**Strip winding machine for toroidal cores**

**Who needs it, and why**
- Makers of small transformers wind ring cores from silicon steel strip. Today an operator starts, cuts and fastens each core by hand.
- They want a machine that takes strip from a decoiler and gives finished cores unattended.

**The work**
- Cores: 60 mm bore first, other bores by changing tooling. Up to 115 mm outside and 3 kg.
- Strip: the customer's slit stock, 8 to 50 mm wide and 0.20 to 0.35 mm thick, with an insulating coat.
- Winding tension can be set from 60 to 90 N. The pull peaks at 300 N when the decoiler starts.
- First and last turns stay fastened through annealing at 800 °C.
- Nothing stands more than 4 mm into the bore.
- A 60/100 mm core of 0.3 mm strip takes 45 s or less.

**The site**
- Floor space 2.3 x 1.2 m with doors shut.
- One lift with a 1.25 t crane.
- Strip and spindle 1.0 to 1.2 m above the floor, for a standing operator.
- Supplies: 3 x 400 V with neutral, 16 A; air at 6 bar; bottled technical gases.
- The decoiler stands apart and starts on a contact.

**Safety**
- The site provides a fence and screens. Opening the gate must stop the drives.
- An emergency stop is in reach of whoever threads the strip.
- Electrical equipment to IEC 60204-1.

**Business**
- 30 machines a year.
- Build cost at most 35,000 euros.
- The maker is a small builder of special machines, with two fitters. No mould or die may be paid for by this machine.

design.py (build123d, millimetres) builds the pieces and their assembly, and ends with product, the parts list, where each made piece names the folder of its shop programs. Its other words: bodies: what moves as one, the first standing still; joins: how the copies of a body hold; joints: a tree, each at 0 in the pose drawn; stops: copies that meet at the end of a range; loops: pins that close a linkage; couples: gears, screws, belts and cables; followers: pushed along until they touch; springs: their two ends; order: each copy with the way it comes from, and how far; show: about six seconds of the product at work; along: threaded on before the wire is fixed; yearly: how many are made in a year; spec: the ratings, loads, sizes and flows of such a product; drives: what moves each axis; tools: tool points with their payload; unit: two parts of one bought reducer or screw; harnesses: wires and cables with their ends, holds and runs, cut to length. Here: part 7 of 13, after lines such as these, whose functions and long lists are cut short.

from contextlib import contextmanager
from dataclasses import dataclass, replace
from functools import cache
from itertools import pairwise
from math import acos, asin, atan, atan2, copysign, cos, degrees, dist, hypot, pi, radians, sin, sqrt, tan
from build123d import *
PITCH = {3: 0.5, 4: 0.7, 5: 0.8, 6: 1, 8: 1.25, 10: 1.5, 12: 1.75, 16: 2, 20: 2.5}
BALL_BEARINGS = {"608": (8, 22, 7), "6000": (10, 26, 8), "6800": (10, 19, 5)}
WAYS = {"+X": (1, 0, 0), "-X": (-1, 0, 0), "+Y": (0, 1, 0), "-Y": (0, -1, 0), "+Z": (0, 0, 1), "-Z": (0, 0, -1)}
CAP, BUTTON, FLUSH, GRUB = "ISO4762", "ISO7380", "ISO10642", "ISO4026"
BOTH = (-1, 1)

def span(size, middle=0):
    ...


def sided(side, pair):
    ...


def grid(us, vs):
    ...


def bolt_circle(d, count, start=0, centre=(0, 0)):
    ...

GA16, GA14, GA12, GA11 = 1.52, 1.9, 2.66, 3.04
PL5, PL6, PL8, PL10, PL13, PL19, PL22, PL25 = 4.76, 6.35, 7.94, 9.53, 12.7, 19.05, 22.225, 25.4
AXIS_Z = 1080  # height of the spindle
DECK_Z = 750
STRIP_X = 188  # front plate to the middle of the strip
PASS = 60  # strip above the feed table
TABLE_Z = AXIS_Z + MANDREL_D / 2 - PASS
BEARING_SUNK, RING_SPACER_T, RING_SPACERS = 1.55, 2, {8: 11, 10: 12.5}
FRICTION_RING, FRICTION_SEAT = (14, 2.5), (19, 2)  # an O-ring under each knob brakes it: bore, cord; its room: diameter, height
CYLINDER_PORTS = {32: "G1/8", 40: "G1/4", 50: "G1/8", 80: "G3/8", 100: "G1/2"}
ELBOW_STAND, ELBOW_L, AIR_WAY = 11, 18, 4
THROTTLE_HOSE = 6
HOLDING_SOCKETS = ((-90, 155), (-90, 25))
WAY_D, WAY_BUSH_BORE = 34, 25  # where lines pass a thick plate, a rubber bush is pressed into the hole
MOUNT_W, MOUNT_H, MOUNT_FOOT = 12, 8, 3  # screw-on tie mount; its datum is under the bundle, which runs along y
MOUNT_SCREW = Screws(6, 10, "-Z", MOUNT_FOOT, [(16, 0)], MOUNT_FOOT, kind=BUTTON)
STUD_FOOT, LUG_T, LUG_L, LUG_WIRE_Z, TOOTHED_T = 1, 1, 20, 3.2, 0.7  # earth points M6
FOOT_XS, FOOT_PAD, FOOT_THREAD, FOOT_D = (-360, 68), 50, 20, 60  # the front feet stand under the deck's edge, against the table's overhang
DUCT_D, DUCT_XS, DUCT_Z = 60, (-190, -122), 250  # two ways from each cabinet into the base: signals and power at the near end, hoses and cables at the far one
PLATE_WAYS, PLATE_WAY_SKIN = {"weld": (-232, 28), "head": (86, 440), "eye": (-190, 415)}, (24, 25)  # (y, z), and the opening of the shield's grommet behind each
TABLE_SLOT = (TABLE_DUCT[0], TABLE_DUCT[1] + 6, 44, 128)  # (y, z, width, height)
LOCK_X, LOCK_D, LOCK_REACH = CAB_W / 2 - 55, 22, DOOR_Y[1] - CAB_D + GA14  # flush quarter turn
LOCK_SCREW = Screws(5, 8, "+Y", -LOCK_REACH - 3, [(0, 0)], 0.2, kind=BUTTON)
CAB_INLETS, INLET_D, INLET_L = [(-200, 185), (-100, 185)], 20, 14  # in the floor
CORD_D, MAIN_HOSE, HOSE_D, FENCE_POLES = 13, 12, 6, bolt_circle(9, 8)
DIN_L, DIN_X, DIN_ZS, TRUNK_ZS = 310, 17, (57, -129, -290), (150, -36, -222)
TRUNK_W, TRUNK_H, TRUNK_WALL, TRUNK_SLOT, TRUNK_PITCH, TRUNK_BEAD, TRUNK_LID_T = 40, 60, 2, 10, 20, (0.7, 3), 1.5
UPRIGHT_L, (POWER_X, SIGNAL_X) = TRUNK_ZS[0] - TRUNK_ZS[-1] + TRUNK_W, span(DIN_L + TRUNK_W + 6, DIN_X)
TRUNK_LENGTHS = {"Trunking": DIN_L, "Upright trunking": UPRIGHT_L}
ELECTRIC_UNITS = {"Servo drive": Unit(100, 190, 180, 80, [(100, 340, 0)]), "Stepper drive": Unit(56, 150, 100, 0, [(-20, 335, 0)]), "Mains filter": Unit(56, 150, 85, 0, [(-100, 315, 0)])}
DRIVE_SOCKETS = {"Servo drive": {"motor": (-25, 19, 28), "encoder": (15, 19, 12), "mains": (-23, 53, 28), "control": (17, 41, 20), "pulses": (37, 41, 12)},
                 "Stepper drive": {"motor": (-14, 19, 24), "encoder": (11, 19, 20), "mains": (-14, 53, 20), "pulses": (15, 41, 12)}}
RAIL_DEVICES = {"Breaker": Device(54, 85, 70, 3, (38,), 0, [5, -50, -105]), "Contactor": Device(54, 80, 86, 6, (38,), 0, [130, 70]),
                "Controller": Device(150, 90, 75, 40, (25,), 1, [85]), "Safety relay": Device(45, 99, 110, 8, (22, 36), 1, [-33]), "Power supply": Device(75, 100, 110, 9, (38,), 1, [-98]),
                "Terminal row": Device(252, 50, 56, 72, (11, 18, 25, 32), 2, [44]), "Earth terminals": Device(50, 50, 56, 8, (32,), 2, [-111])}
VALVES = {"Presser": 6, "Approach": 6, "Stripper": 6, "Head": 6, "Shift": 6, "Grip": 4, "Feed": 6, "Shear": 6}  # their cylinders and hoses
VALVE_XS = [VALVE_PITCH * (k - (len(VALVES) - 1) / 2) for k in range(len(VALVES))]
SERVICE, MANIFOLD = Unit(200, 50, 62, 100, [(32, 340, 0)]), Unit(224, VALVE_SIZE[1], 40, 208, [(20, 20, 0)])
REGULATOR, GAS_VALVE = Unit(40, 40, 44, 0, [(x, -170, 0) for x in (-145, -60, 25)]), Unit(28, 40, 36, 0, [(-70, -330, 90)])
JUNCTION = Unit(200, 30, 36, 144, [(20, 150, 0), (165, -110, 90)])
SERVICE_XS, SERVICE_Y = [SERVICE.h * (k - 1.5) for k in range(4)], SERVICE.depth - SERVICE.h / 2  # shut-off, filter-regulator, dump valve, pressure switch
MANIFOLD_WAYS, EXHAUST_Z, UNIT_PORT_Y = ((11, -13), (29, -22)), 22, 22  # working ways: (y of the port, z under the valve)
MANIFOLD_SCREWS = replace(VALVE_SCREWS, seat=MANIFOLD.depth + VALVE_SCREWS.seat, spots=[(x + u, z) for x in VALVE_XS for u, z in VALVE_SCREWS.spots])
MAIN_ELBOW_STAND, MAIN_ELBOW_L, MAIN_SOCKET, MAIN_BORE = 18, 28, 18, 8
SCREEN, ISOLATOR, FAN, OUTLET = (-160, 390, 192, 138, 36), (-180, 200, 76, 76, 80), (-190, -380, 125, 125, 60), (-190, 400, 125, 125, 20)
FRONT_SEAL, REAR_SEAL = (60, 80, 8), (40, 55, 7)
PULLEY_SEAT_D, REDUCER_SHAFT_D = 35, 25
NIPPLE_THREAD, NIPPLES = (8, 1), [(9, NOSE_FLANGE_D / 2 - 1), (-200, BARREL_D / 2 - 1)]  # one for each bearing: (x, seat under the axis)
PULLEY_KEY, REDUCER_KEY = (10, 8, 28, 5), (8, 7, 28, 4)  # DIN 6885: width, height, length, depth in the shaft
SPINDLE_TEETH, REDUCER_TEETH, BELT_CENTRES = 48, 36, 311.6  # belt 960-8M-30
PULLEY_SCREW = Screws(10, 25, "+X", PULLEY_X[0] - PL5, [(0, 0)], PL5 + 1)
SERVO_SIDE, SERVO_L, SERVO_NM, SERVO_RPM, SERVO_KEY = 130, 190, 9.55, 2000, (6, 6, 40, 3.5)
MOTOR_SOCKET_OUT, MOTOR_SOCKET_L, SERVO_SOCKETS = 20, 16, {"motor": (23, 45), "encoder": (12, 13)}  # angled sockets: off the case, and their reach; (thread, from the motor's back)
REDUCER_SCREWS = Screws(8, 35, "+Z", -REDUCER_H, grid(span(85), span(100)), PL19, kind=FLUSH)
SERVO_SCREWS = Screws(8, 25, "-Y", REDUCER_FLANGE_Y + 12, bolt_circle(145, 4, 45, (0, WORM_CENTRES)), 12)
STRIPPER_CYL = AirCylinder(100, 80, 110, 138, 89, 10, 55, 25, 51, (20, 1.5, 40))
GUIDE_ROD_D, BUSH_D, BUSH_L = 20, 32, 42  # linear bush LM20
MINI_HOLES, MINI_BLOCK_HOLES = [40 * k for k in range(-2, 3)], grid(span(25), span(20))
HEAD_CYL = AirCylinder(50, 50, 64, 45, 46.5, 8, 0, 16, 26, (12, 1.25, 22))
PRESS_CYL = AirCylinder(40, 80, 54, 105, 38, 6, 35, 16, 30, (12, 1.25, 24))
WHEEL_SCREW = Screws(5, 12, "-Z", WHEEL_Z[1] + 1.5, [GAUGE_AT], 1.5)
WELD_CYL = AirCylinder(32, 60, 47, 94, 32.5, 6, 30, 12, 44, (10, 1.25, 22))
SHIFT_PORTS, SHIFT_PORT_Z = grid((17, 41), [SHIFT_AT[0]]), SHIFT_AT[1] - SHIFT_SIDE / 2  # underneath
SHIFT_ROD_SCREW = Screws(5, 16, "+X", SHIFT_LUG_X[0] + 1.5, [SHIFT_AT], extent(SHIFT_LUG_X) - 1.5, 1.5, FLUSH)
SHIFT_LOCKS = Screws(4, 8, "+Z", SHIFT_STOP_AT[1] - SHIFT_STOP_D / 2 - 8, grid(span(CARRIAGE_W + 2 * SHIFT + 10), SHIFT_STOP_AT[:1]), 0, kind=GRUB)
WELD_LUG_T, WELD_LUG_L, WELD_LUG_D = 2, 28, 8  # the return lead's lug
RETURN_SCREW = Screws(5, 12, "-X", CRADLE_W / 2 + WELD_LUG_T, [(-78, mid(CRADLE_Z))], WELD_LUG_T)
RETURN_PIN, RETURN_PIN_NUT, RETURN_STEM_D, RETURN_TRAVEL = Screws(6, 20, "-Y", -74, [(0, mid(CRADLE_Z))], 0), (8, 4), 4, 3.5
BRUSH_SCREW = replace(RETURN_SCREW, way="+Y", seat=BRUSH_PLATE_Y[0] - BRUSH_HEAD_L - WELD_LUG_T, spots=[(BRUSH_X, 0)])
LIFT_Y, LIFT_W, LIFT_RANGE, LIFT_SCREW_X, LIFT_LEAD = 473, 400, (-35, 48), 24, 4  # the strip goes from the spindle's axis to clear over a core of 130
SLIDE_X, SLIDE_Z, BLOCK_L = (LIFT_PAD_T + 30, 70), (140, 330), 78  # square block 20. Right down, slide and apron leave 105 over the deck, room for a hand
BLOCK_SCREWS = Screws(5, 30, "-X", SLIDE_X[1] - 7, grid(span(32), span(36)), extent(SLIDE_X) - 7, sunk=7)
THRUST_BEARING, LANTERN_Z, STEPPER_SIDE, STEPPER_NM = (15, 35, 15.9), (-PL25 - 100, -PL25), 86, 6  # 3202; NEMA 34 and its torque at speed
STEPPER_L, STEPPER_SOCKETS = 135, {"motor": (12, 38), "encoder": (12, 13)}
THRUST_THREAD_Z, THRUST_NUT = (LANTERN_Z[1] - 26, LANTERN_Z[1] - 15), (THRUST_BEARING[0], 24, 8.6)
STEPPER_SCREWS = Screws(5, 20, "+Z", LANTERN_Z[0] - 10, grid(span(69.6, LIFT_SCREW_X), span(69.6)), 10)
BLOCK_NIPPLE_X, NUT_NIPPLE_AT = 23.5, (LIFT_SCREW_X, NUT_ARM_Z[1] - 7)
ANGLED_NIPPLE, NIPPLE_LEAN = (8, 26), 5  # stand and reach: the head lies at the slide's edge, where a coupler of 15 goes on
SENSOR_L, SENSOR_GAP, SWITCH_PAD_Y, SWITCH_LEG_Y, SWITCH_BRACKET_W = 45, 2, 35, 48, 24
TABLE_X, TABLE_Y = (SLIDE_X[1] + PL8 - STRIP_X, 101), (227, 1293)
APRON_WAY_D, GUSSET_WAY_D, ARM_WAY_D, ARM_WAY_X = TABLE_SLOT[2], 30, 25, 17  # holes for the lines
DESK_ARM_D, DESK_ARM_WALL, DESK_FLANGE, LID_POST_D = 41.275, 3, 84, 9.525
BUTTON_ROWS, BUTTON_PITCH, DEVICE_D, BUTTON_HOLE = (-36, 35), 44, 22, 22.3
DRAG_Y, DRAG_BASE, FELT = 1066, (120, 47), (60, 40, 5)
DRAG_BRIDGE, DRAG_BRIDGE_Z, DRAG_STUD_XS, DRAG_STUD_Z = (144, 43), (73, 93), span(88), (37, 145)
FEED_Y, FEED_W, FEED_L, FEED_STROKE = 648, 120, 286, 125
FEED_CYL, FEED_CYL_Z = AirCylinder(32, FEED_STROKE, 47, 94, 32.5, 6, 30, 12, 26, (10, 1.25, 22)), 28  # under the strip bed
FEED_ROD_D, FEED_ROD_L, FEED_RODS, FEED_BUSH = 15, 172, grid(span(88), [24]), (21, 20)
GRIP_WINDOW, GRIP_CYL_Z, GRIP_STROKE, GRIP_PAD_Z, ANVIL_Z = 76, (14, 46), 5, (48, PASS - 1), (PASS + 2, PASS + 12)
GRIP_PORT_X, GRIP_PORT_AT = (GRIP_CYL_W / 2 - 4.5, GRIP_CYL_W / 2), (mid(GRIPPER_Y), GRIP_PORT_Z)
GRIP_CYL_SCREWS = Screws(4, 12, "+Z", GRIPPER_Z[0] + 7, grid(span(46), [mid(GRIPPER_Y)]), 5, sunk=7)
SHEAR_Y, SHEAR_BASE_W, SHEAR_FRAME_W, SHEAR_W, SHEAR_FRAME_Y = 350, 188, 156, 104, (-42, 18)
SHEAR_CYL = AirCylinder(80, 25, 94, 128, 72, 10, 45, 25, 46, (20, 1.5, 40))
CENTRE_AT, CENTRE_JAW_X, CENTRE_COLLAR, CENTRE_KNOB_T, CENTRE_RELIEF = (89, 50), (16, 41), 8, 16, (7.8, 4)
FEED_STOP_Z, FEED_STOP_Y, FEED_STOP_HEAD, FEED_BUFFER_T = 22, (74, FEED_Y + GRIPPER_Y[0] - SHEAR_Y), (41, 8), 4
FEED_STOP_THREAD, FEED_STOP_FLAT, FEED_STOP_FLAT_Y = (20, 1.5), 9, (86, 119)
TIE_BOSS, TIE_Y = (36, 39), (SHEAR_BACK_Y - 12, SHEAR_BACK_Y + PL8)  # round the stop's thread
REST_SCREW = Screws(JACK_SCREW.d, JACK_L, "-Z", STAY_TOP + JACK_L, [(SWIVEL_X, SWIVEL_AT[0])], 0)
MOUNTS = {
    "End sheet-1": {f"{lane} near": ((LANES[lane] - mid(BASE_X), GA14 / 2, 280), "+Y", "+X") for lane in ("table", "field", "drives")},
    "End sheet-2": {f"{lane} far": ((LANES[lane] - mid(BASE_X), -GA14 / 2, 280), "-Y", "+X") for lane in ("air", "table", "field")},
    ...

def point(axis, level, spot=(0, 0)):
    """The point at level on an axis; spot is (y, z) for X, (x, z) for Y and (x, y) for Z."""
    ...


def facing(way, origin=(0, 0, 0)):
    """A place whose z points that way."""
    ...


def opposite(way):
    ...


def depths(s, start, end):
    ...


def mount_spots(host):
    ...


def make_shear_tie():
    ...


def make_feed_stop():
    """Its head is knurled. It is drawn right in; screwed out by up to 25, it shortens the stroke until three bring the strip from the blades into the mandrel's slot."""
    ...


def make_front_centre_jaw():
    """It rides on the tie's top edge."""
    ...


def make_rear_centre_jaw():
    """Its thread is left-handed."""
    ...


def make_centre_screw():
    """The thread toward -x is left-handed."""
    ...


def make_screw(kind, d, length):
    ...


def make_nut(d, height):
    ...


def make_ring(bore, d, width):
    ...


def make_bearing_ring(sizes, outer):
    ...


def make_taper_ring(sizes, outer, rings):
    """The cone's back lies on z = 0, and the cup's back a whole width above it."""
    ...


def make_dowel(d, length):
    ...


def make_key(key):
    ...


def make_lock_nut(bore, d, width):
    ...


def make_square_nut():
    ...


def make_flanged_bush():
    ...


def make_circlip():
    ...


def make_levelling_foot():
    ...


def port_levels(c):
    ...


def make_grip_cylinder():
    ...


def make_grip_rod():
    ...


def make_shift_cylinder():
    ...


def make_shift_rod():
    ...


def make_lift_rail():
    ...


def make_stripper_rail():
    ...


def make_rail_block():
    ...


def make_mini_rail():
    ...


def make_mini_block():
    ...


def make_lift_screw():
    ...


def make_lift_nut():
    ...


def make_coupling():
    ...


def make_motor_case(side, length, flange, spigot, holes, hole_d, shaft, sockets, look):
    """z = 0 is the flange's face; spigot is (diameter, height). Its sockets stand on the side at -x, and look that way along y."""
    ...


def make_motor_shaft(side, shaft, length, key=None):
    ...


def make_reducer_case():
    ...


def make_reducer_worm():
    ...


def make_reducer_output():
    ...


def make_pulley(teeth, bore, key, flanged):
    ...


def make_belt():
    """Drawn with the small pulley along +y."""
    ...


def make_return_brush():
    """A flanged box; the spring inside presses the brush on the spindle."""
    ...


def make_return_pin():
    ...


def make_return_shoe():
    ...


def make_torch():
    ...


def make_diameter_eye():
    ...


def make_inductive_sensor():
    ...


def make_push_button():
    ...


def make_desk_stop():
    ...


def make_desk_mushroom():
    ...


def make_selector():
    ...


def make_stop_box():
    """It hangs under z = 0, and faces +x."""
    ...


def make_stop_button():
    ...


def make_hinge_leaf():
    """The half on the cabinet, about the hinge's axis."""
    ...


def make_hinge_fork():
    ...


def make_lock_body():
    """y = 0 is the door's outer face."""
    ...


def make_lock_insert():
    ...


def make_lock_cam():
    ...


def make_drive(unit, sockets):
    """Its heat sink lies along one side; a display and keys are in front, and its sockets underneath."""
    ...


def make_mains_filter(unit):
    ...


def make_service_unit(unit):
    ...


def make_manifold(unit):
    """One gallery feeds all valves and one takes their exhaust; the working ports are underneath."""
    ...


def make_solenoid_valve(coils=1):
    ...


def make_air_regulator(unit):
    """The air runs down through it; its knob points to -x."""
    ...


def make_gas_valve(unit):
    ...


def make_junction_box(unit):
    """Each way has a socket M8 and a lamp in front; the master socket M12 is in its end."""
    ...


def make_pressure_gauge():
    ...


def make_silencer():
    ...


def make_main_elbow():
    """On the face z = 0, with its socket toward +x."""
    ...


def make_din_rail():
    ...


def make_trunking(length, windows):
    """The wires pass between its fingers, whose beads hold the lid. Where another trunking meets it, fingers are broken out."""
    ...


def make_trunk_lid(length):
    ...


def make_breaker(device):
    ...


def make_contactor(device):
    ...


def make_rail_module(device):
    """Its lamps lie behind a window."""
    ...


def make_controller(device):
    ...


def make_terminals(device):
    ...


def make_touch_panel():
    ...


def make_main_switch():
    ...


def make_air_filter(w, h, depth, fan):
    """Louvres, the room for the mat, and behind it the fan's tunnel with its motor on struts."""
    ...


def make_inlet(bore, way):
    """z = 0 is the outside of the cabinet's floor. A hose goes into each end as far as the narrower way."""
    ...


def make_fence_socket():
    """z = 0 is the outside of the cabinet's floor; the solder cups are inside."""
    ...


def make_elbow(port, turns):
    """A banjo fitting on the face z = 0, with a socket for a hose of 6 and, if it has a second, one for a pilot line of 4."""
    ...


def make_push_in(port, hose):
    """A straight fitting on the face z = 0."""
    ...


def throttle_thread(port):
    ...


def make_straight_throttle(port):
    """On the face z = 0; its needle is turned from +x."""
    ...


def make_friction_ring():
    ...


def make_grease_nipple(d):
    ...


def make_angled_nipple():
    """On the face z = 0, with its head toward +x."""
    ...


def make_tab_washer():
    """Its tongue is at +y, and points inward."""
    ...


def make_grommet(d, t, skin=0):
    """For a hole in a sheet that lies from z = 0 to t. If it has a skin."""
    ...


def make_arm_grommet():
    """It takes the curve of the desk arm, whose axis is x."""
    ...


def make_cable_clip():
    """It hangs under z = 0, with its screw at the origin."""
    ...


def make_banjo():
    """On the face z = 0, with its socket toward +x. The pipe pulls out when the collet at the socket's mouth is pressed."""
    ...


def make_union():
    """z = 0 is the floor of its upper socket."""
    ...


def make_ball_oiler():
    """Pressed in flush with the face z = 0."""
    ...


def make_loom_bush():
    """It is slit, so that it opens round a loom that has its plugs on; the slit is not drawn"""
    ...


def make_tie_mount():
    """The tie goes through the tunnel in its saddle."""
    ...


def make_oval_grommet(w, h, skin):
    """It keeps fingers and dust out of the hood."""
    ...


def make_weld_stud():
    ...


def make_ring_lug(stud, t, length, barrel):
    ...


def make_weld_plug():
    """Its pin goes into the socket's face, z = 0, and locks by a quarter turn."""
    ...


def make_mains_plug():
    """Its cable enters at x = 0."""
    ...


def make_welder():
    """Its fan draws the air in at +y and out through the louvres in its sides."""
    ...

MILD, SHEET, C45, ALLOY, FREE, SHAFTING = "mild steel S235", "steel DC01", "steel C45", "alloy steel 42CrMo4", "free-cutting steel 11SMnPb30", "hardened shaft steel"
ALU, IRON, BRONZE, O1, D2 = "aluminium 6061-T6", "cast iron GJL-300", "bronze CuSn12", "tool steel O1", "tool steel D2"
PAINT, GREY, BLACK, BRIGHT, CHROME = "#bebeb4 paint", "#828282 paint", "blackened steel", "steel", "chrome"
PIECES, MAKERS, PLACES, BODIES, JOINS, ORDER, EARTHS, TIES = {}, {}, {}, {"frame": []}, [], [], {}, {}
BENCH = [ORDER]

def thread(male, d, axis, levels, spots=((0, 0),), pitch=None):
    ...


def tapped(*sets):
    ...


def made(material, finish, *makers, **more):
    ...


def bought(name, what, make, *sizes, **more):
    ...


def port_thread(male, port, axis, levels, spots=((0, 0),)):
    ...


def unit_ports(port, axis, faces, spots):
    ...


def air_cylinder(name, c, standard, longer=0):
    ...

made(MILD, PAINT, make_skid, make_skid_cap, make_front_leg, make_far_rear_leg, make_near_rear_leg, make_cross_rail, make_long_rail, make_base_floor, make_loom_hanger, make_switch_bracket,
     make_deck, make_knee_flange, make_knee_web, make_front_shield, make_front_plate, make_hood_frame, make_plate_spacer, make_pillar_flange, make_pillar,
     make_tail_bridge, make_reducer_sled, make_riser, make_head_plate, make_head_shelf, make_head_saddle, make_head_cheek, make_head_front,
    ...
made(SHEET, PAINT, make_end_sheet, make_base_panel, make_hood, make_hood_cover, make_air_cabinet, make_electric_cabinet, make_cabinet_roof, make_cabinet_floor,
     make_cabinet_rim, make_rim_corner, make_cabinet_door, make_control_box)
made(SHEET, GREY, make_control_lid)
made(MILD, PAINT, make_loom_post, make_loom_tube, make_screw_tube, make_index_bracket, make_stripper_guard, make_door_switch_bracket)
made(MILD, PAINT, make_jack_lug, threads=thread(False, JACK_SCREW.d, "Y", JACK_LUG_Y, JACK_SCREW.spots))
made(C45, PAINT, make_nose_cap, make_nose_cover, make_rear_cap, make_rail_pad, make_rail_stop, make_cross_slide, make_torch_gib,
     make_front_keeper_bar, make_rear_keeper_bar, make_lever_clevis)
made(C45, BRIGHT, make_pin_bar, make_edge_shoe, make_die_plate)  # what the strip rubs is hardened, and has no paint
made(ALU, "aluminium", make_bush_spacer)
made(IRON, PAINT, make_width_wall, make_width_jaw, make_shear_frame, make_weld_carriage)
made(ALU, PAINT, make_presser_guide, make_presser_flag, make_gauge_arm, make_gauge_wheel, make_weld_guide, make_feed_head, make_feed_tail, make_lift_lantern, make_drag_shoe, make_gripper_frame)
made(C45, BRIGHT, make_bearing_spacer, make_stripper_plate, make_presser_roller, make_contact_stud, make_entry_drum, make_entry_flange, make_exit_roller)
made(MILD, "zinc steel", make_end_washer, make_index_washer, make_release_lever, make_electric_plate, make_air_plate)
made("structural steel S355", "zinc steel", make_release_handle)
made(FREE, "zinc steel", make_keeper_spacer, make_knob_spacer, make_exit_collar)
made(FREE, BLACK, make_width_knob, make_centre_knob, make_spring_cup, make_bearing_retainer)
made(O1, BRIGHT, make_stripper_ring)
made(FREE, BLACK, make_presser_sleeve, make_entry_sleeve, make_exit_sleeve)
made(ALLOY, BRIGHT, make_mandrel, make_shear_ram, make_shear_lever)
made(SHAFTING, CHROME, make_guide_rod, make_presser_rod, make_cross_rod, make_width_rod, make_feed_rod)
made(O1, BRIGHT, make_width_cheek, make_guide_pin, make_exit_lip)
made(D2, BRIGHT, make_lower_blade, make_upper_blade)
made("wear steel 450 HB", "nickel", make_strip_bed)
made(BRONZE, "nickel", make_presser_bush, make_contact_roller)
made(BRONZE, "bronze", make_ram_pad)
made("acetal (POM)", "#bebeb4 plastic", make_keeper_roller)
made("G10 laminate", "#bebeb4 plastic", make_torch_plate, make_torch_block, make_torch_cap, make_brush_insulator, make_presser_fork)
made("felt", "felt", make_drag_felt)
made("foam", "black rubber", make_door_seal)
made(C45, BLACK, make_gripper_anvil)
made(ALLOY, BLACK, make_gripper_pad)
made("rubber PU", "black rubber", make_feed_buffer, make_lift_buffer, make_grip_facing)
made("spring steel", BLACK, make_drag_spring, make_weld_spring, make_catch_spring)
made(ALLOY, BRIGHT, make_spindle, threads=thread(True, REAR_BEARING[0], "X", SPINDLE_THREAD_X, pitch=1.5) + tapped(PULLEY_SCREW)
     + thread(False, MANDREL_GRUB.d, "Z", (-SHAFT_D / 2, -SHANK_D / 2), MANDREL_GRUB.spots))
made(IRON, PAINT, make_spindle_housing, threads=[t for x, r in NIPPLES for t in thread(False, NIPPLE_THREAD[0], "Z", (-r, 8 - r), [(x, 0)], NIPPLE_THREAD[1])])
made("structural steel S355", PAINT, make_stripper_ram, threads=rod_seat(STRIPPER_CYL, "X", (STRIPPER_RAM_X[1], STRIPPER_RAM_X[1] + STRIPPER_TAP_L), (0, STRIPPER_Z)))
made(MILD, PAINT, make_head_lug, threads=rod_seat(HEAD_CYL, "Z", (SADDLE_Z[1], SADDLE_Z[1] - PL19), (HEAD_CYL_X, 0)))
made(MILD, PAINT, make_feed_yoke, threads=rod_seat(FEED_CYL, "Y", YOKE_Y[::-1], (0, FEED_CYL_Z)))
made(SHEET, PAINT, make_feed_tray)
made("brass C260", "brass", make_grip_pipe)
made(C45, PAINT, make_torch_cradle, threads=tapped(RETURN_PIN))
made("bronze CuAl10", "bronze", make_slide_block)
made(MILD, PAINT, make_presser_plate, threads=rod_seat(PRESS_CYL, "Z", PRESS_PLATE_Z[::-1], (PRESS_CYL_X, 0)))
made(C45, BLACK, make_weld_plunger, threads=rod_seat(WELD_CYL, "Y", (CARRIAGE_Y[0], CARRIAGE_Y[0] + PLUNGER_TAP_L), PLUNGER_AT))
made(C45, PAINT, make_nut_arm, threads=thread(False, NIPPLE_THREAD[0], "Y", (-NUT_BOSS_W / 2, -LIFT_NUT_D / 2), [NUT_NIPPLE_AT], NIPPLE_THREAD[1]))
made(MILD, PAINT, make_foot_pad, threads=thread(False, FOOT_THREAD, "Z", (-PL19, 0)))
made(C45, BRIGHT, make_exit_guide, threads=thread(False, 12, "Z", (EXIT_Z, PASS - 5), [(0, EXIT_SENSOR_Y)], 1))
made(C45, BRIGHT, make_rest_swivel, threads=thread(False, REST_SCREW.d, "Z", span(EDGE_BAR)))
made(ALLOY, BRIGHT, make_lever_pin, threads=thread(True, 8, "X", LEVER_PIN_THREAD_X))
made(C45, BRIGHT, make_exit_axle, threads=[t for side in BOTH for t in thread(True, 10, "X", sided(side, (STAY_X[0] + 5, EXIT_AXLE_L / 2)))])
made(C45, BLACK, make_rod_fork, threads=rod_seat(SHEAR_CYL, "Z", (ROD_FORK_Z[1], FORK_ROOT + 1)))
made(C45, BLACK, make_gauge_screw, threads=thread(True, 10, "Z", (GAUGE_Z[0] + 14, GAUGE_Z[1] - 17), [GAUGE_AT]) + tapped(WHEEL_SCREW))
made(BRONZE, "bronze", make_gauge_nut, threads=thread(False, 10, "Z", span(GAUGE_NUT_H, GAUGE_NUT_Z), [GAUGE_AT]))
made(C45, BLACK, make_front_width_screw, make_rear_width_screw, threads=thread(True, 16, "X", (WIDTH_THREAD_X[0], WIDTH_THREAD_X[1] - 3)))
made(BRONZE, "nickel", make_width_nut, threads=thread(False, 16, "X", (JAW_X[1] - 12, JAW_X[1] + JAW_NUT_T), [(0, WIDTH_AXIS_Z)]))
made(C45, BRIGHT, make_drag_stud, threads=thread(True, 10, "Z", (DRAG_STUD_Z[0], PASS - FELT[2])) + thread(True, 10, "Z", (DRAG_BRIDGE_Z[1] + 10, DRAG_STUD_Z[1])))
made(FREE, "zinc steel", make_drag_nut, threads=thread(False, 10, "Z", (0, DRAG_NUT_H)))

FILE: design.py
PIECES["Drag base"]["threads"] = thread(False, 10, "Z", (PASS - FELT[2], DRAG_STUD_Z[0] - 3), grid(DRAG_STUD_XS, [0]))
made(C45, PAINT, make_shear_tie, threads=thread(False, FEED_STOP_THREAD[0], "Y", TIE_Y, [(0, FEED_STOP_Z)], FEED_STOP_THREAD[1]))
made(FREE, BLACK, make_feed_stop, threads=thread(True, FEED_STOP_THREAD[0], "Y", (FEED_STOP_Y[0], FEED_STOP_Y[1] - 15), pitch=FEED_STOP_THREAD[1]))
made(C45, BRIGHT, make_front_centre_jaw, threads=thread(False, 10, "X", CENTRE_JAW_X, [CENTRE_AT]))
made(C45, BRIGHT, make_rear_centre_jaw, threads=thread(False, 10, "X", sided(-1, CENTRE_JAW_X), [CENTRE_AT]))
made(C45, BLACK, make_centre_screw, threads=[t for side in BOTH for t in thread(True, 10, "X", sided(side, (CENTRE_COLLAR / 2 + 1.5 * PITCH[10], SHEAR_W / 2 - 0.1)))])

air_cylinder("Shear", SHEAR_CYL, "ISO 15552")
air_cylinder("Presser", PRESS_CYL, "ISO 15552")
air_cylinder("Stripper", STRIPPER_CYL, "ISO 15552 cushioned")
air_cylinder("Approach", WELD_CYL, "ISO 15552", longer=18)
air_cylinder("Head", HEAD_CYL, "ISO 21287", longer=18)
air_cylinder("Feed", FEED_CYL, "ISO 15552 cushioned")
SHIFT_UNIT = "compact air cylinder 25 x 20, with two reed switches on one socket M8"
GRIP_UNIT = f"flat air cylinder, oval piston 14 x 36, stroke {GRIP_STROKE}, plain rod end"
SERVO, STEPPER = "servo motor 130, 400 V 2 kW, 9.55 N m at 2000 rpm, with encoder", "closed-loop stepper motor NEMA 34, 48 V 250 W, 8.5 N m"
REDUCER, LEAD_SCREW = "worm reducer 063, 7.5:1, with servo flange and output shaft", "lead screw set Tr20x4 with bronze flange nut"
BIG_GUIDE, MINI_GUIDE, HINGE, LOCK = "linear guide 20, rail and square blocks", "miniature linear guide 15, rail and blocks", "concealed weld-on hinge", "flush quarter-turn lock"
bought("Feed bush", "sintered bronze bush ISO 2795 15 x 21 x 20, oil filled", make_ring, FEED_ROD_D + 0.02, *FEED_BUSH, finish="bronze", material="sintered bronze", grams=24)
bought("Grip cylinder", GRIP_UNIT, make_grip_cylinder, finish="aluminium", material=ALU, grams=80,
       threads=tapped(GRIP_CYL_SCREWS) + [t for side in BOTH for t in port_thread(False, "M5", "X", sided(side, GRIP_PORT_X), [GRIP_PORT_AT])])
bought("Grip piston", GRIP_UNIT, make_grip_rod, finish=CHROME, material=C45, grams=25)
bought("Shift cylinder", SHIFT_UNIT, make_shift_cylinder, finish=PAINT, material=ALU, grams=240,
       threads=port_thread(False, "M5", "Z", (SHIFT_PORT_Z, SHIFT_PORT_Z + 5), SHIFT_PORTS))
bought("Shift piston", SHIFT_UNIT, make_shift_rod, finish=CHROME, material=C45, grams=60, threads=tapped(SHIFT_ROD_SCREW))
bought("Servo case", SERVO, make_motor_case, SERVO_SIDE, SERVO_L, SERVO_SCREWS.grip, (110, 6), bolt_circle(145, 4, 45), 9, 22, SERVO_SOCKETS, 1, finish="black paint", material=MILD, grams=9700)
bought("Servo shaft", SERVO, make_motor_shaft, SERVO_SIDE, 22, 55, SERVO_KEY, finish=BRIGHT, material=C45, grams=1270)
bought("Stepper case", STEPPER, make_motor_case, STEPPER_SIDE, STEPPER_L, STEPPER_SCREWS.grip, (73, 2), grid(span(69.6), span(69.6)), 5.5, 14, STEPPER_SOCKETS, -1,
       finish="black paint", material=MILD, grams=3450)
bought("Stepper shaft", STEPPER, make_motor_shaft, STEPPER_SIDE, 14, 37, finish=BRIGHT, material=C45, grams=520)
bought("Reducer case", REDUCER, make_reducer_case, finish="aluminium", material=ALU, grams=4200, threads=tapped(REDUCER_SCREWS, SERVO_SCREWS))
bought("Reducer worm", REDUCER, make_reducer_worm, finish=BRIGHT, material=C45, grams=800)
bought("Reducer output", REDUCER, make_reducer_output, finish=BRIGHT, material=C45, grams=2200, threads=tapped(PULLEY_SCREW))
bought("Spindle pulley", "timing pulley 48-8M-30 without flanges, bore 35 keyed", make_pulley, SPINDLE_TEETH, PULLEY_SEAT_D, PULLEY_KEY, False, finish=BLACK, material=C45, grams=3100)
bought("Reducer pulley", "timing pulley 36-8M-30, bore 25 keyed", make_pulley, REDUCER_TEETH, REDUCER_SHAFT_D, REDUCER_KEY, True, finish=BLACK, material=C45, grams=1750)
bought("Belt", "timing belt 960-8M-30", make_belt, finish="black rubber", material="rubber CR", grams=170)
bought("Lift screw", LEAD_SCREW, make_lift_screw, finish=BRIGHT, material=C45, grams=1060)
bought("Lift nut", LEAD_SCREW, make_lift_nut, finish="bronze", material=BRONZE, grams=280)
bought("Lift coupling", "flexible coupling 40 x 50 with clamp hubs, bores 12 and 14, 12 N m", make_coupling, finish="aluminium", material=ALU, grams=140)
bought("Lift bush", "flanged plain bearing 20 x 24 x 22", make_flanged_bush, finish=BRIGHT, material=BRONZE, grams=30)
bought("Lift rail", BIG_GUIDE, make_lift_rail, finish=BRIGHT, material=C45, grams=600)
bought("Stripper rail", BIG_GUIDE, make_stripper_rail, finish=BRIGHT, material=C45, grams=770)
bought("Rail block", BIG_GUIDE, make_rail_block, finish=BRIGHT, material=C45, grams=300,
       threads=thread(False, 5, "X", (30, 23), BLOCK_SCREWS.spots) + thread(False, 6, "Z", (BLOCK_L / 2, BLOCK_L / 2 - 8), [(BLOCK_NIPPLE_X, 0)]))
bought("Head rail", MINI_GUIDE, make_mini_rail, finish=BRIGHT, material=C45, grams=210)
bought("Head block", MINI_GUIDE, make_mini_block, finish=BRIGHT, material=C45, grams=60, threads=thread(False, 3, "X", (16, 11.5), MINI_BLOCK_HOLES))
bought("Spindle nut", "lock nut KM9, M45x1.5", make_lock_nut, 45, 65, 10, finish=BRIGHT, material=C45, grams=120, threads=thread(False, 45, "Z", (0, 10), pitch=1.5))
bought("Thrust nut", "self-locking shaft nut GUK M15x1", make_lock_nut, *THRUST_NUT, finish=BRIGHT, material=C45, grams=13, threads=thread(False, THRUST_NUT[0], "Z", (0, THRUST_NUT[2]), pitch=1))
PIECES["Lift screw"]["threads"] = thread(True, THRUST_NUT[0], "Z", THRUST_THREAD_Z, pitch=1)
bought("Front seal", "lip seal 60 x 80 x 8 NBR", make_ring, *FRONT_SEAL, finish="black rubber", material="rubber NBR", grams=30)
bought("Rear seal", "lip seal 40 x 55 x 7 NBR", make_ring, *REAR_SEAL, finish="black rubber", material="rubber NBR", grams=15)
bought("Linear bush", "linear bush LM20UU", make_ring, GUIDE_ROD_D + 0.02, BUSH_D, BUSH_L, finish=BRIGHT, material=C45, grams=90)
bought("Bush circlip", "circlip DIN 472 32 x 1.2", make_circlip, finish=BLACK, material="spring steel", flexible=True)
bought("Rest screw", "cap screw M6 x 60, threaded to the head", make_screw, CAP, REST_SCREW.d, REST_SCREW.length, finish=BLACK, material=ALLOY, threads=thread(True, REST_SCREW.d, "Z", (0, -REST_SCREW.length)))

for key_name, key_sizes in (("Pulley key", PULLEY_KEY), ("Reducer key", REDUCER_KEY)):
    bought(key_name, "parallel key DIN 6885 A {} x {} x {}".format(*key_sizes), make_key, key_sizes, finish=BRIGHT, material=C45)
bought("Washer M12", "ISO7089 M12", make_ring, 13, 24, 2.5)
bought("Friction ring", "O-ring {} x {} NBR, greased".format(*FRICTION_RING), make_friction_ring, finish="black rubber", material="rubber NBR")
bought("Tab washer", "tab washer MB9", make_tab_washer, finish=BRIGHT, material=SHEET)
bought("Grease nipple", "grease nipple DIN 71412 A M8x1", make_grease_nipple, NIPPLE_THREAD[0], finish="zinc steel", material=FREE, threads=thread(True, NIPPLE_THREAD[0], "Z", (0, -5), pitch=NIPPLE_THREAD[1]))
bought("Angled nipple", "swivel elbow M6x1 with a grease nipple DIN 71412", make_angled_nipple, finish="zinc steel", material=FREE, threads=thread(True, 6, "Z", (0, -5)))
bought("Ball oiler", "drive-in ball oiler DIN 3410 F 6", make_ball_oiler, finish="brass", material="brass C360")
bought("Banjo", "push-in banjo M5 with a collet for metal pipe 4", make_banjo, finish="nickel", material="brass C360", threads=port_thread(True, "M5", "Z", (0, -3.5)))
bought("Union", "push-in union 4 with collets", make_union, finish="nickel", material="brass C360")
bought("Cable clip", "P-clip 5 for a screw M4", make_cable_clip, finish="black plastic", material="PA6")
bought("Arm grommet", f"open cable grommet {ARM_WAY_D}, grip {DESK_ARM_WALL}", make_arm_grommet, finish="black rubber", material="rubber EPDM")
for grommet_name, *grommet_sizes in (("Plate", DUCT_D, PL5), ("Gusset", GUSSET_WAY_D, PL10)):
    bought(f"{grommet_name} grommet", "open cable grommet {}, grip {}".format(*grommet_sizes), make_grommet, *grommet_sizes, finish="black rubber", material="rubber EPDM")
for grommet_name, grommet_grip in (("Deck", PL25), ("Wall", GA14)):
    bought(f"{grommet_name} grommet", f"membrane cable grommet {DUCT_D}, grip {grommet_grip}", make_grommet, DUCT_D, grommet_grip, 1, finish="black rubber", material="rubber EPDM")
OVAL_GROMMETS = {}
for duct_name, (duct_w, duct_h) in (("head", PLATE_WAY_SKIN), ("table", TABLE_SLOT[2:])):
    brushes = duct_name == "table"  # the loom tube travels between two rows of bristles, which are not drawn
    OVAL_GROMMETS[duct_w, duct_h] = bought(f"{duct_name.capitalize()} grommet", f"oval {'brush' if brushes else 'membrane'} cable grommet {duct_w} x {duct_h}", make_oval_grommet, duct_w, duct_h,
                                           0 if brushes else 1, finish="#bebeb4 plastic", material="TPE")
bought("Loom bush", f"split cable bush {WAY_BUSH_BORE}, for a hole or tube of {WAY_D}", make_loom_bush, finish="black rubber", material="rubber EPDM")
bought("Tie mount", "cable tie mount for a screw or stud M6", make_tie_mount, finish="black plastic", material="PA66")
bought("Weld plug", "welding cable plug 10-25, 200 A", make_weld_plug, finish="black rubber", material="rubber EPDM", grams=45)
bought("Earth stud", "weld stud M6 x 12, for earth", make_weld_stud, finish=BRIGHT, material=MILD, threads=thread(True, 6, "Z", (STUD_FOOT, 12)))
bought("Weld stud", "weld stud M6 x 12", make_weld_stud, finish=BRIGHT, material=MILD, threads=thread(True, 6, "Z", (STUD_FOOT, 12)))
bought("Toothed washer", "toothed lock washer DIN 6798 A 6.4", make_ring, 6.4, 11, TOOTHED_T, finish="zinc steel", material="spring steel")
bought("Earth lug", "ring terminal M6, 4 mm2", make_ring_lug, 6, LUG_T, LUG_L, 6, finish="nickel", material="copper")
bought("Weld lug", "tubular ring terminal M5, 16 mm2", make_ring_lug, RETURN_SCREW.d, WELD_LUG_T, WELD_LUG_L, WELD_LUG_D, finish="nickel", material="copper")
bought("Mains plug", "mains plug IEC 60309, 3P+N+PE, 400 V 16 A", make_mains_plug, finish="#c0281e plastic", material="PA6", grams=190)
bought("Wheel washer", "large washer 5.3 x 20 x 1.5", make_ring, 5.3, 20, WHEEL_SCREW.grip, finish="zinc steel", material=MILD)
bought("Square nut", "square nut DIN 557 M6", make_square_nut, finish="zinc steel", material=MILD, threads=thread(False, 6, "Z", (0, 5)))
bought("Levelling foot", f"levelling foot {FOOT_D}, M20 x 80", make_levelling_foot, finish="zinc steel", material=MILD, grams=550, threads=thread(True, FOOT_THREAD, "Z", (30, 110)))
bought("Torch", "TIG machine torch 12 mm with insulated body, clamping flat and side lead, 100 A, electrode 1.6, ceramic spot nozzle", make_torch, finish=CHROME, material="brass C360", grams=80)
CONTACT_PIN = "high-current spring contact M6 with a flat copper head 26, 100 A for 1 s, stroke 3.5, 15 N"
bought("Return pin", CONTACT_PIN, make_return_pin, finish="brass", material="brass C360", threads=thread(True, RETURN_PIN.d, "Y", depths(RETURN_PIN, 0, RETURN_PIN.length), RETURN_PIN.spots))
bought("Return shoe", CONTACT_PIN, make_return_shoe, finish="copper", material="copper")
bought("Return brush", "copper-graphite earthing brush 12.5 x 25 in a sprung, flanged holder", make_return_brush, finish="brass", material="brass C360", grams=190, threads=tapped(BRUSH_SCREW))
bought("Lock screw", f"set screw M{SHIFT_LOCKS.d}x{SHIFT_LOCKS.length} with a nylon tip", make_screw, GRUB, SHIFT_LOCKS.d, SHIFT_LOCKS.length, finish=BLACK, material=ALLOY,
       threads=thread(True, SHIFT_LOCKS.d, "Z", (0, -SHIFT_LOCKS.length)))
bought("Weld supply", "TIG spot weld supply 400 V 2500 W, 100 A, HF start, floating output, remote socket for current setting and reading", make_welder, finish="dark grey paint", material=MILD, grams=18000)
bought("Diameter eye", "flat photoelectric sensor 24 V, range 5 to 40", make_diameter_eye, finish="black plastic", material="ABS", grams=5)
for sensor_name, sensor_contact in (("Proximity switch", "NO + NC"), ("Door switch", "fail-safe with two outputs")):
    bought(sensor_name, f"inductive sensor M12x1, 24 V, {sensor_contact}, range 4 on all metals, connector M12", make_inductive_sensor, finish="nickel", material="brass C360", grams=25,
           threads=thread(True, 12, "Z", (0, 10 - SENSOR_L), pitch=1))
DEVICE_NECK = thread(True, DEVICE_D, "Z", (0, -16), pitch=1)
bought("Push button", "push button 22 mm, 24 V, 1 NO", make_push_button, finish="#828282 plastic", material="PA6", grams=25, threads=DEVICE_NECK)
DESK_STOP = "emergency stop switch 22 mm, 24 V, 2 NC, latching, mushroom 30"
bought("Desk stop", DESK_STOP, make_desk_stop, finish="#e6be1e plastic", material="PA6", grams=40, threads=DEVICE_NECK)
bought("Desk mushroom", DESK_STOP, make_desk_mushroom, finish="#c0281e plastic", material="PC", grams=8)
bought("Selector", "selector switch 22 mm, 24 V, 3 positions", make_selector, finish="#828282 plastic", material="PA6", grams=30, threads=DEVICE_NECK)
bought("Ring nut", "ring nut M22x1", make_lock_nut, DEVICE_D, 30, 6, finish="black plastic", material="PA6", threads=thread(False, DEVICE_D, "Z", (0, 6), pitch=1))
STOP_STATION = "emergency stop switch 24 V, 2 NC, latching, in its box"
bought("Emergency stop", STOP_STATION, make_stop_box, finish="#e6be1e plastic", material="PC", grams=160)
bought("Stop button", STOP_STATION, make_stop_button, finish="#c0281e plastic", material="PC", grams=20)
bought("Hinge leaf", f"{HINGE}, frame half", make_hinge_leaf, finish=PAINT, material=MILD)
bought("Hinge fork", f"{HINGE}, door half", make_hinge_fork, finish=PAINT, material=MILD)
bought("Lock body", LOCK, make_lock_body, finish=CHROME, material="zinc", threads=thread(True, LOCK_D, "Y", (0, -16), pitch=1))
bought("Lock insert", LOCK, make_lock_insert, finish=CHROME, material="zinc", threads=tapped(LOCK_SCREW))
bought("Lock cam", "cam for a quarter-turn lock, square 8", make_lock_cam, finish="zinc steel", material=MILD)
bought("DIN rail", "DIN rail 35 x 7.5", make_din_rail, finish="zinc steel", material=MILD)
for trunk_name, trunk_l in TRUNK_LENGTHS.items():
    bought(trunk_name, f"slotted trunking {TRUNK_W} x {TRUNK_H}, {trunk_l} long", make_trunking, trunk_l, [z - TRUNK_ZS[1] for z in TRUNK_ZS if trunk_l == UPRIGHT_L], finish="grey plastic", material="PVC")
    bought(f"{trunk_name} cover", f"snap-on cover for trunking {TRUNK_W}, {trunk_l} long", make_trunk_lid, trunk_l, finish="grey plastic", material="PVC")
for inlet_name, inlet_kind, *inlet_shape in (("Mains gland", "cable gland M20 for 5 x 2.5 mm2", make_inlet, CORD_D, CORD_D), ("Fence socket", "panel socket M20, 8 poles, 24 V", make_fence_socket),
                                             ("Air inlet", "bulkhead push-in fitting 12", make_inlet, MAIN_HOSE, MAIN_BORE), ("Argon inlet", "bulkhead gas fitting", make_inlet, HOSE_D, AIR_WAY)):
    bought(inlet_name, inlet_kind, *inlet_shape, finish="nickel", material="brass C360", threads=thread(True, INLET_D, "Z", (0, INLET_L), pitch=1.5))
UNIT_PORT, SERVICE_PORT = [(0, UNIT_PORT_Y)], [(SERVICE_Y, 0)]
bought("Servo drive", "servo drive 400 V 2 kW with safe torque off", make_drive, ELECTRIC_UNITS["Servo drive"], DRIVE_SOCKETS["Servo drive"], finish="dark grey paint", material=ALU, grams=2700)
bought("Stepper drive", "stepper drive 230 V in, 48 V 6 A out", make_drive, ELECTRIC_UNITS["Stepper drive"], DRIVE_SOCKETS["Stepper drive"], finish="dark grey paint", material=ALU, grams=1100)
bought("Mains filter", "mains filter 400 V 16 A", make_mains_filter, ELECTRIC_UNITS["Mains filter"], finish="aluminium", material=ALU, grams=900)
for device_name, device_kind, device_maker, device_colour, device_grams in (
        ("Breaker", "circuit breaker 3-pole 400 V C10", make_breaker, "white", 360),
        ("Contactor", "contactor 400 V 12 A, four poles and a mirror contact, coil 24 V", make_contactor, "grey", 480),
        ("Controller", "PLC 24 V, 40 inputs, 16 outputs, 2 pulse axes, analogue input and output", make_controller, "dark grey", 600),
        ("Safety relay", "safety relay 24 V, two channels, four input pairs, with instant outputs and outputs delayed by 0.5 s", make_rail_module, "#e6be1e", 300),
        ("Power supply", "power supply 230 V to 24 V 120 W, four outputs fused at 2 A", make_rail_module, "grey", 600),
        ("Terminal row", "72 four-level sensor terminals 1 mm2: signal, 24 V, 0 V, earth", make_terminals, "grey", 520),
        ("Earth terminals", "8 earth terminals 4 mm2", make_terminals, "#7fae2a", 200)):
    bought(device_name, device_kind, device_maker, RAIL_DEVICES[device_name], finish=f"{device_colour} plastic", material="PA6", grams=device_grams)
bought("Air service unit", "air service unit G3/8: lockable shut-off, filter-regulator, 24 V soft-start dump valve, pressure switch", make_service_unit, SERVICE, finish="aluminium", material=ALU, grams=1900,
       threads=unit_ports("G3/8", "X", span(SERVICE.w), SERVICE_PORT) + unit_ports("G1/8", "Y", [SERVICE.depth], [(SERVICE_XS[1], 0)])
       + unit_ports("G1/4", "Z", [-SERVICE.h / 2], [(SERVICE_XS[2], SERVICE_Y)]))
bought("Valve manifold", "manifold for eight valves, ports G1/8", make_manifold, MANIFOLD, finish="aluminium", material=ALU, grams=1500,
       threads=unit_ports("G1/8", "Z", [-MANIFOLD.h / 2], grid(VALVE_XS, [y for y, _ in MANIFOLD_WAYS])) + unit_ports("G3/8", "X", [MANIFOLD.w / 2], [(MANIFOLD.depth / 2, 0)])
       + unit_ports("G1/4", "X", [-MANIFOLD.w / 2], [(MANIFOLD.depth / 2, EXHAUST_Z)]) + tapped(MANIFOLD_SCREWS))
bought("Solenoid valve", "5/2 solenoid valve for a manifold, spring return, 24 V 1 W", make_solenoid_valve, finish="dark grey paint", material=ALU, grams=120)
bought("Stripper valve", "5/2 solenoid valve for a manifold, bistable, both coils at one end, 24 V 1 W", make_solenoid_valve, 2, finish="dark grey paint", material=ALU, grams=140)
bought("Air regulator", "pressure regulator G1/8 with reverse flow, 0.5 to 7 bar", make_air_regulator, REGULATOR, finish="aluminium", material=ALU, grams=200,
       threads=unit_ports("G1/8", "Z", span(REGULATOR.h), UNIT_PORT) + unit_ports("G1/8", "Y", [REGULATOR.depth], [(0, 0)]))
bought("Argon valve", "2/2 gas valve G1/8, 24 V 4 W", make_gas_valve, GAS_VALVE, finish="brass", material="brass C360", grams=300, threads=unit_ports("G1/8", "Z", span(GAS_VALVE.h), UNIT_PORT))
bought("Junction box", "junction box 24 V, eight sockets M8 with two signals each, master socket M12", make_junction_box, JUNCTION, finish="black plastic", material="PA6", grams=180)
bought("Pressure gauge", "pressure gauge 40, 0 to 10 bar, G1/8", make_pressure_gauge, finish="white plastic", material="ABS", grams=60, threads=port_thread(True, "G1/8", "Z", (0, -6)))
bought("Silencer", "sintered exhaust silencer G1/4", make_silencer, finish="brass", material="brass C360", threads=port_thread(True, "G1/4", "Z", (0, -6)))
bought("Main elbow", f"push-in elbow {MAIN_HOSE}, G3/8", make_main_elbow, finish="nickel", material="brass C360", threads=port_thread(True, "G3/8", "Z", (0, -6)))
bought("Touch panel", "touch panel 7 in, 24 V 8 W", make_touch_panel, finish="black plastic", material="ABS", grams=600)
bought("Main switch", "lockable main switch 400 V 25 A, four poles, in a recessed cup", make_main_switch, finish="#c0281e plastic", material="PA6", grams=300)
bought("Filter fan", "filter fan 24 V 5 W", make_air_filter, *FAN[2:], True, finish="#bebeb4 plastic", material="ABS", grams=450)
bought("Outlet filter", "outlet filter 125", make_air_filter, *OUTLET[2:], False, finish="#bebeb4 plastic", material="ABS", grams=150)


# ---------------------------------------------------------------- the copies, in the order of assembly
def place(piece, spots, body="frame"):
    """Adds copies of a piece to a body, and gives their names."""
    known, spots = PLACES.setdefault(piece, []), spots if isinstance(spots, list) else [spots]
    names = [f"{piece}-{len(known) + k + 1}" for k in range(len(spots))]
    known += spots
    BODIES.setdefault(body, []).extend(names)
    return names


def step(names, way=None, travel=60, **more):
    moves = {"from": WAYS.get(way, way), "travel": travel} if way else {}
    BENCH[-1].append({"put": names, **moves, **more})
    return names


def fit(piece, spots, way=None, travel=60, body="frame", **more):
    """One step: the copies come from that way."""
    return step(place(piece, spots, body), way, travel, **more)


def join(kind, names, others):
    """Joins each copy to its fellow in others, or to the only one."""
    JOINS.extend([a, b, kind] for a, b in zip(names, others * len(names) if len(others) == 1 else others, strict=True))
    return names


@contextmanager
def aside(name, way, travel=200, **more):
    """What is fitted within is built on the bench, and goes on as one."""
    BENCH.append([])
    yield
    steps = BENCH.pop()
    BENCH[-1].append({"group": name, "steps": steps})
    step([f"@{name}"], way, travel, **more)


def heading(datum, way):
    return tuple(round(v, 6) for v in (datum * Pos(WAYS[way])).position - datum.position)


def screw(s, datums, body="frame", beyond=()):
    """beyond: further moves, for screws that are brought into a closed room."""
    # screws and studs that are not for setting or for a cover go in with medium thread locker
    datums = datums if isinstance(datums, list) else [datums]
    title = {CAP: "Cap screw", BUTTON: "Button screw", FLUSH: "Flush screw", GRUB: "Set screw"}[s.kind]
    piece = bought(f"{title} M{s.d}x{s.length}", f"{s.kind} M{s.d}x{s.length}", make_screw, s.kind, s.d, s.length, finish=BLACK if s.d < 8 else "zinc steel")
    spots = [datum * facing(opposite(s.way), point(s.way[1], s.seat, spot)) for datum in datums for spot in s.spots]
    way, travel = heading(datums[0], opposite(s.way)), s.length + s.sunk + 2
    return fit(piece, spots, body=body, path=[[travel * v for v in way], *beyond]) if beyond else fit(piece, spots, way, travel, body)


def nut(d, height, standard="ISO4032", pitch=""):
    size = f"M{d}{pitch and f'x{pitch}'}"
    return bought(f"{'Nut' if standard == 'ISO4032' else 'Thin nut'} {size}", f"{standard} {size}", make_nut, d, height)


def dowel(d, length, hard=False):
    if hard:
        return bought(f"Hardened pin {d}x{length}", f"hardened and ground pin ISO 8734 A, {d} m6 x {length}", make_dowel, d, length, material="bearing steel 100Cr6", finish=BRIGHT)
    if length > 10 * d:  # longer than ISO 2338 lists
        return bought(f"Dowel {d}x{length}", f"hardened and ground pin {d} m6, cut to {length}", make_dowel, d, length, material="bearing steel 100Cr6", finish=BRIGHT)
    return bought(f"Dowel {d}x{length}", f"ISO2338 {d}x{length}", make_dowel, d, length)


def bearing(number, spot, way, inner_body, outer_body, sizes=None, what=None, rings=None):
    """Gives the inner and the outer ring."""
    sizes, more = sizes or BALL_BEARINGS[number], {"material": "bearing steel 100Cr6", "finish": BRIGHT} if what else {}
    make, widths = (make_taper_ring, [rings]) if rings else (make_bearing_ring, [])
    inner, outer = (place(bought(f"Bearing {number} {ring}", what or f"BEARING {number}", make, sizes, ring == "outer", *widths, **more), spot, body)
                    for ring, body in (("inner", inner_body), ("outer", outer_body)))
    step(inner + outer, way, 2 * sizes[2] + 10)
    return inner, outer


def roller_bearings(shell, inner_sleeve, number, datum, width, axle_body, body):
    """Presses a bearing into each end of a roller, on a sleeve, and gives the inner rings. Grease keeps the spacers on them until the axle is in."""
    fit(inner_sleeve, datum, "+X", width, axle_body)
    bore, ends = BALL_BEARINGS[number][0], list(zip(("-X", "+X"), span(width - 2 * BEARING_SUNK)))
    rings = [bearing(number, datum * facing(opposite(way), (x, 0, 0)), way, axle_body, body) for way, x in ends]
    join("press", [outer[0] for _, outer in rings], shell)
    sizes = (bore + 0.1, RING_SPACERS[bore], RING_SPACER_T)
    spacer = bought(f"Ring spacer {bore}", "spacer for a bearing's inner ring, {} x {} x {}".format(*sizes), make_ring, *sizes, finish=BRIGHT, material=C45)
    for way, x in ends:
        fit(spacer, datum * facing(way, (x, 0, 0)), way, 10, axle_body)
    return [inner[0] for inner, _ in rings]


def cylinder(name, spot, way, case_body, rod_body, out=0, travel=120):
    step(place(f"{name} cylinder", spot, case_body) + place(f"{name} piston", spot * Pos(0, 0, out), rod_body), way, travel)


def rod_nut(c, spot, body, out=0):
    fit(nut(c.end[0], c.end[0] / 2, "ISO4035", c.end[1]), spot * Pos(0, 0, c.neck + out), heading(spot, "+Z"), c.end[2] + 2, body)


def elbow_spots(name, c):
    return [PLACES[f"{name} cylinder"][0] * facing("+X", (c.side / 2, 0, z)) * Rot(0, 0, 90 - turns[0]) for z, turns in zip(port_levels(c), HOLDING_SOCKETS)]


def elbows(name, c, body="frame"):
    """Both throttle the exhaust. A load hangs on the rod, so the front one shuts until the rear one has pressure."""
    port = CYLINDER_PORTS[c.bore]  # air fittings
    kinds = (("Check elbow", "pilot-operated check valve with throttle"), ("Branch elbow", "throttle elbow with a branch 4"))
    for (title, what), turns, spot in zip(kinds, HOLDING_SOCKETS, elbow_spots(name, c)):
        piece = bought(f"{title} {port}", f"{what}, {port}, push-in 6", make_elbow, port, turns, finish="nickel", material="brass C360", threads=port_thread(True, port, "Z", (0, -6)))
        fit(piece, spot, heading(spot, "+Z"), 7, body)


def push_in(port, hose, spots, body):
    piece = bought(f"Push-in {hose} {port}", f"straight push-in fitting {hose}, {port}", make_push_in, port, hose, finish="nickel", material="brass C360", threads=port_thread(True, port, "Z", (0, -4)))
    fit(piece, spots, heading(spots[0], "+Z"), 25, body)


def port_spots(name, c, turn):
    return [PLACES[f"{name} cylinder"][0] * facing("+X", (c.side / 2, 0, z)) * Rot(0, 0, turn) for z in port_levels(c)]


def throttles(port, spots, body, beyond=(), kind="exhaust"):
    piece = bought(f"Straight throttle {port}", f"straight {kind} throttle, {port}, push-in {THROTTLE_HOSE}", make_straight_throttle, port, finish="nickel", material="brass C360",
                   threads=port_thread(True, port, "Z", (0, -throttle_thread(port))))
    fit(piece, spots, body=body, path=[[25 * v for v in heading(spots[0], "+Z")], *beyond])


def guide_block(spot, side, body):
    """Its nipple looks to that side of the rail, clear of what the block carries."""
    fit("Rail block", spot, body=body)
    fit("Angled nipple", spot * Pos(BLOCK_NIPPLE_X, 0, BLOCK_L / 2) * Rot(0, 0, side * (90 + NIPPLE_LEAN)), heading(spot, "+Z"), 10, body)


def lock_screws(s, travel):
    fit("Lock screw", [CORE * facing("-Z", (*spot, s.seat)) for spot in s.spots], "-Z", travel, "torch")


def friction_ring(face, body="frame"):
    """face: the back of a knob, with z toward the hand."""
    fit("Friction ring", face, heading(face, "+Z"), 35, body)


def placed(copy):
    piece, number = copy.rsplit("-", 1)
    return PLACES[piece][int(number) - 1]


def earth_stud(name, spot, sheet, body="frame"):
    """Each lead has a stud of its own, which is masked when the sheet is painted."""
    way = heading(spot, "+Z")
    stud = join("weld", fit("Earth stud", spot, way, 20, body), sheet)
    EARTHS[name] = (*stud, *fit("Earth lug", spot * Pos(0, 0, STUD_FOOT), way, 20, body))
    fit("Toothed washer", spot * Pos(0, 0, STUD_FOOT + LUG_T), way, 20, body)
    fit(nut(6, 5.2), spot * Pos(0, 0, STUD_FOOT + LUG_T + TOOTHED_T), way, 20, body)


def tie_mounts(copy, body="frame", studs=False, lift=20, beyond=(), label="{}"):
    """On that copy, or on the last copy of that piece. Thin sheet takes a weld stud and a nut for each."""
    copy = f"{copy}-{len(PLACES[copy])}" if copy in PLACES else copy
    for name, spot in mount_spots(copy if copy in MOUNTS else copy.rsplit("-", 1)[0]).items():
        spot = placed(copy) * spot
        path, stud = [tuple(lift * v for v in heading(spot, "+Z")), *beyond], spot * Pos(MOUNT_SCREW.spots[0])
        if studs:
            join("weld", fit("Weld stud", stud, body=body, path=path), [copy])
            spot = spot * Pos(0, 0, STUD_FOOT)
        TIES[label.format(name)] = (*fit("Tie mount", spot, body=body, path=path), spot * Pos(0, 0, MOUNT_H))
        if studs:
            fit(nut(6, 5.2), stud * Pos(0, 0, STUD_FOOT + MOUNT_FOOT), body=body, path=path)
        else:
            screw(MOUNT_SCREW, spot, body, path if beyond else ())


def bush(spot, plate, body="frame"):
    join("press", fit("Loom bush", spot, heading(spot, "+Z"), 20, body), plate)


def grommet(piece, spot, sheet, body="frame", travel=8):
    join("snap", fit(piece, spot, heading(spot, "+Z"), travel, body), sheet)


def solenoid(name):
    """The piece and the copy that is this cylinder's valve. The stripper's stays as it is when a coil drops."""
    return ("Stripper valve", 1) if name == "Stripper" else ("Solenoid valve", [other for other in VALVES if other != "Stripper"].index(name) + 1)


DECK, AXIS, CORE, LIFT = Pos(0, 0, DECK_Z), Pos(0, 0, AXIS_Z), Pos(STRIP_X, 0, AXIS_Z), Pos(0, LIFT_Y, DECK_Z)
TABLE = Pos(STRIP_X, 0, TABLE_Z)
ENTRY, DRAG, FEED, SHEAR, EXIT = (TABLE * Pos(0, y, 0) for y in (TABLE_Y[1], DRAG_Y, FEED_Y, SHEAR_Y, TABLE_Y[0]))
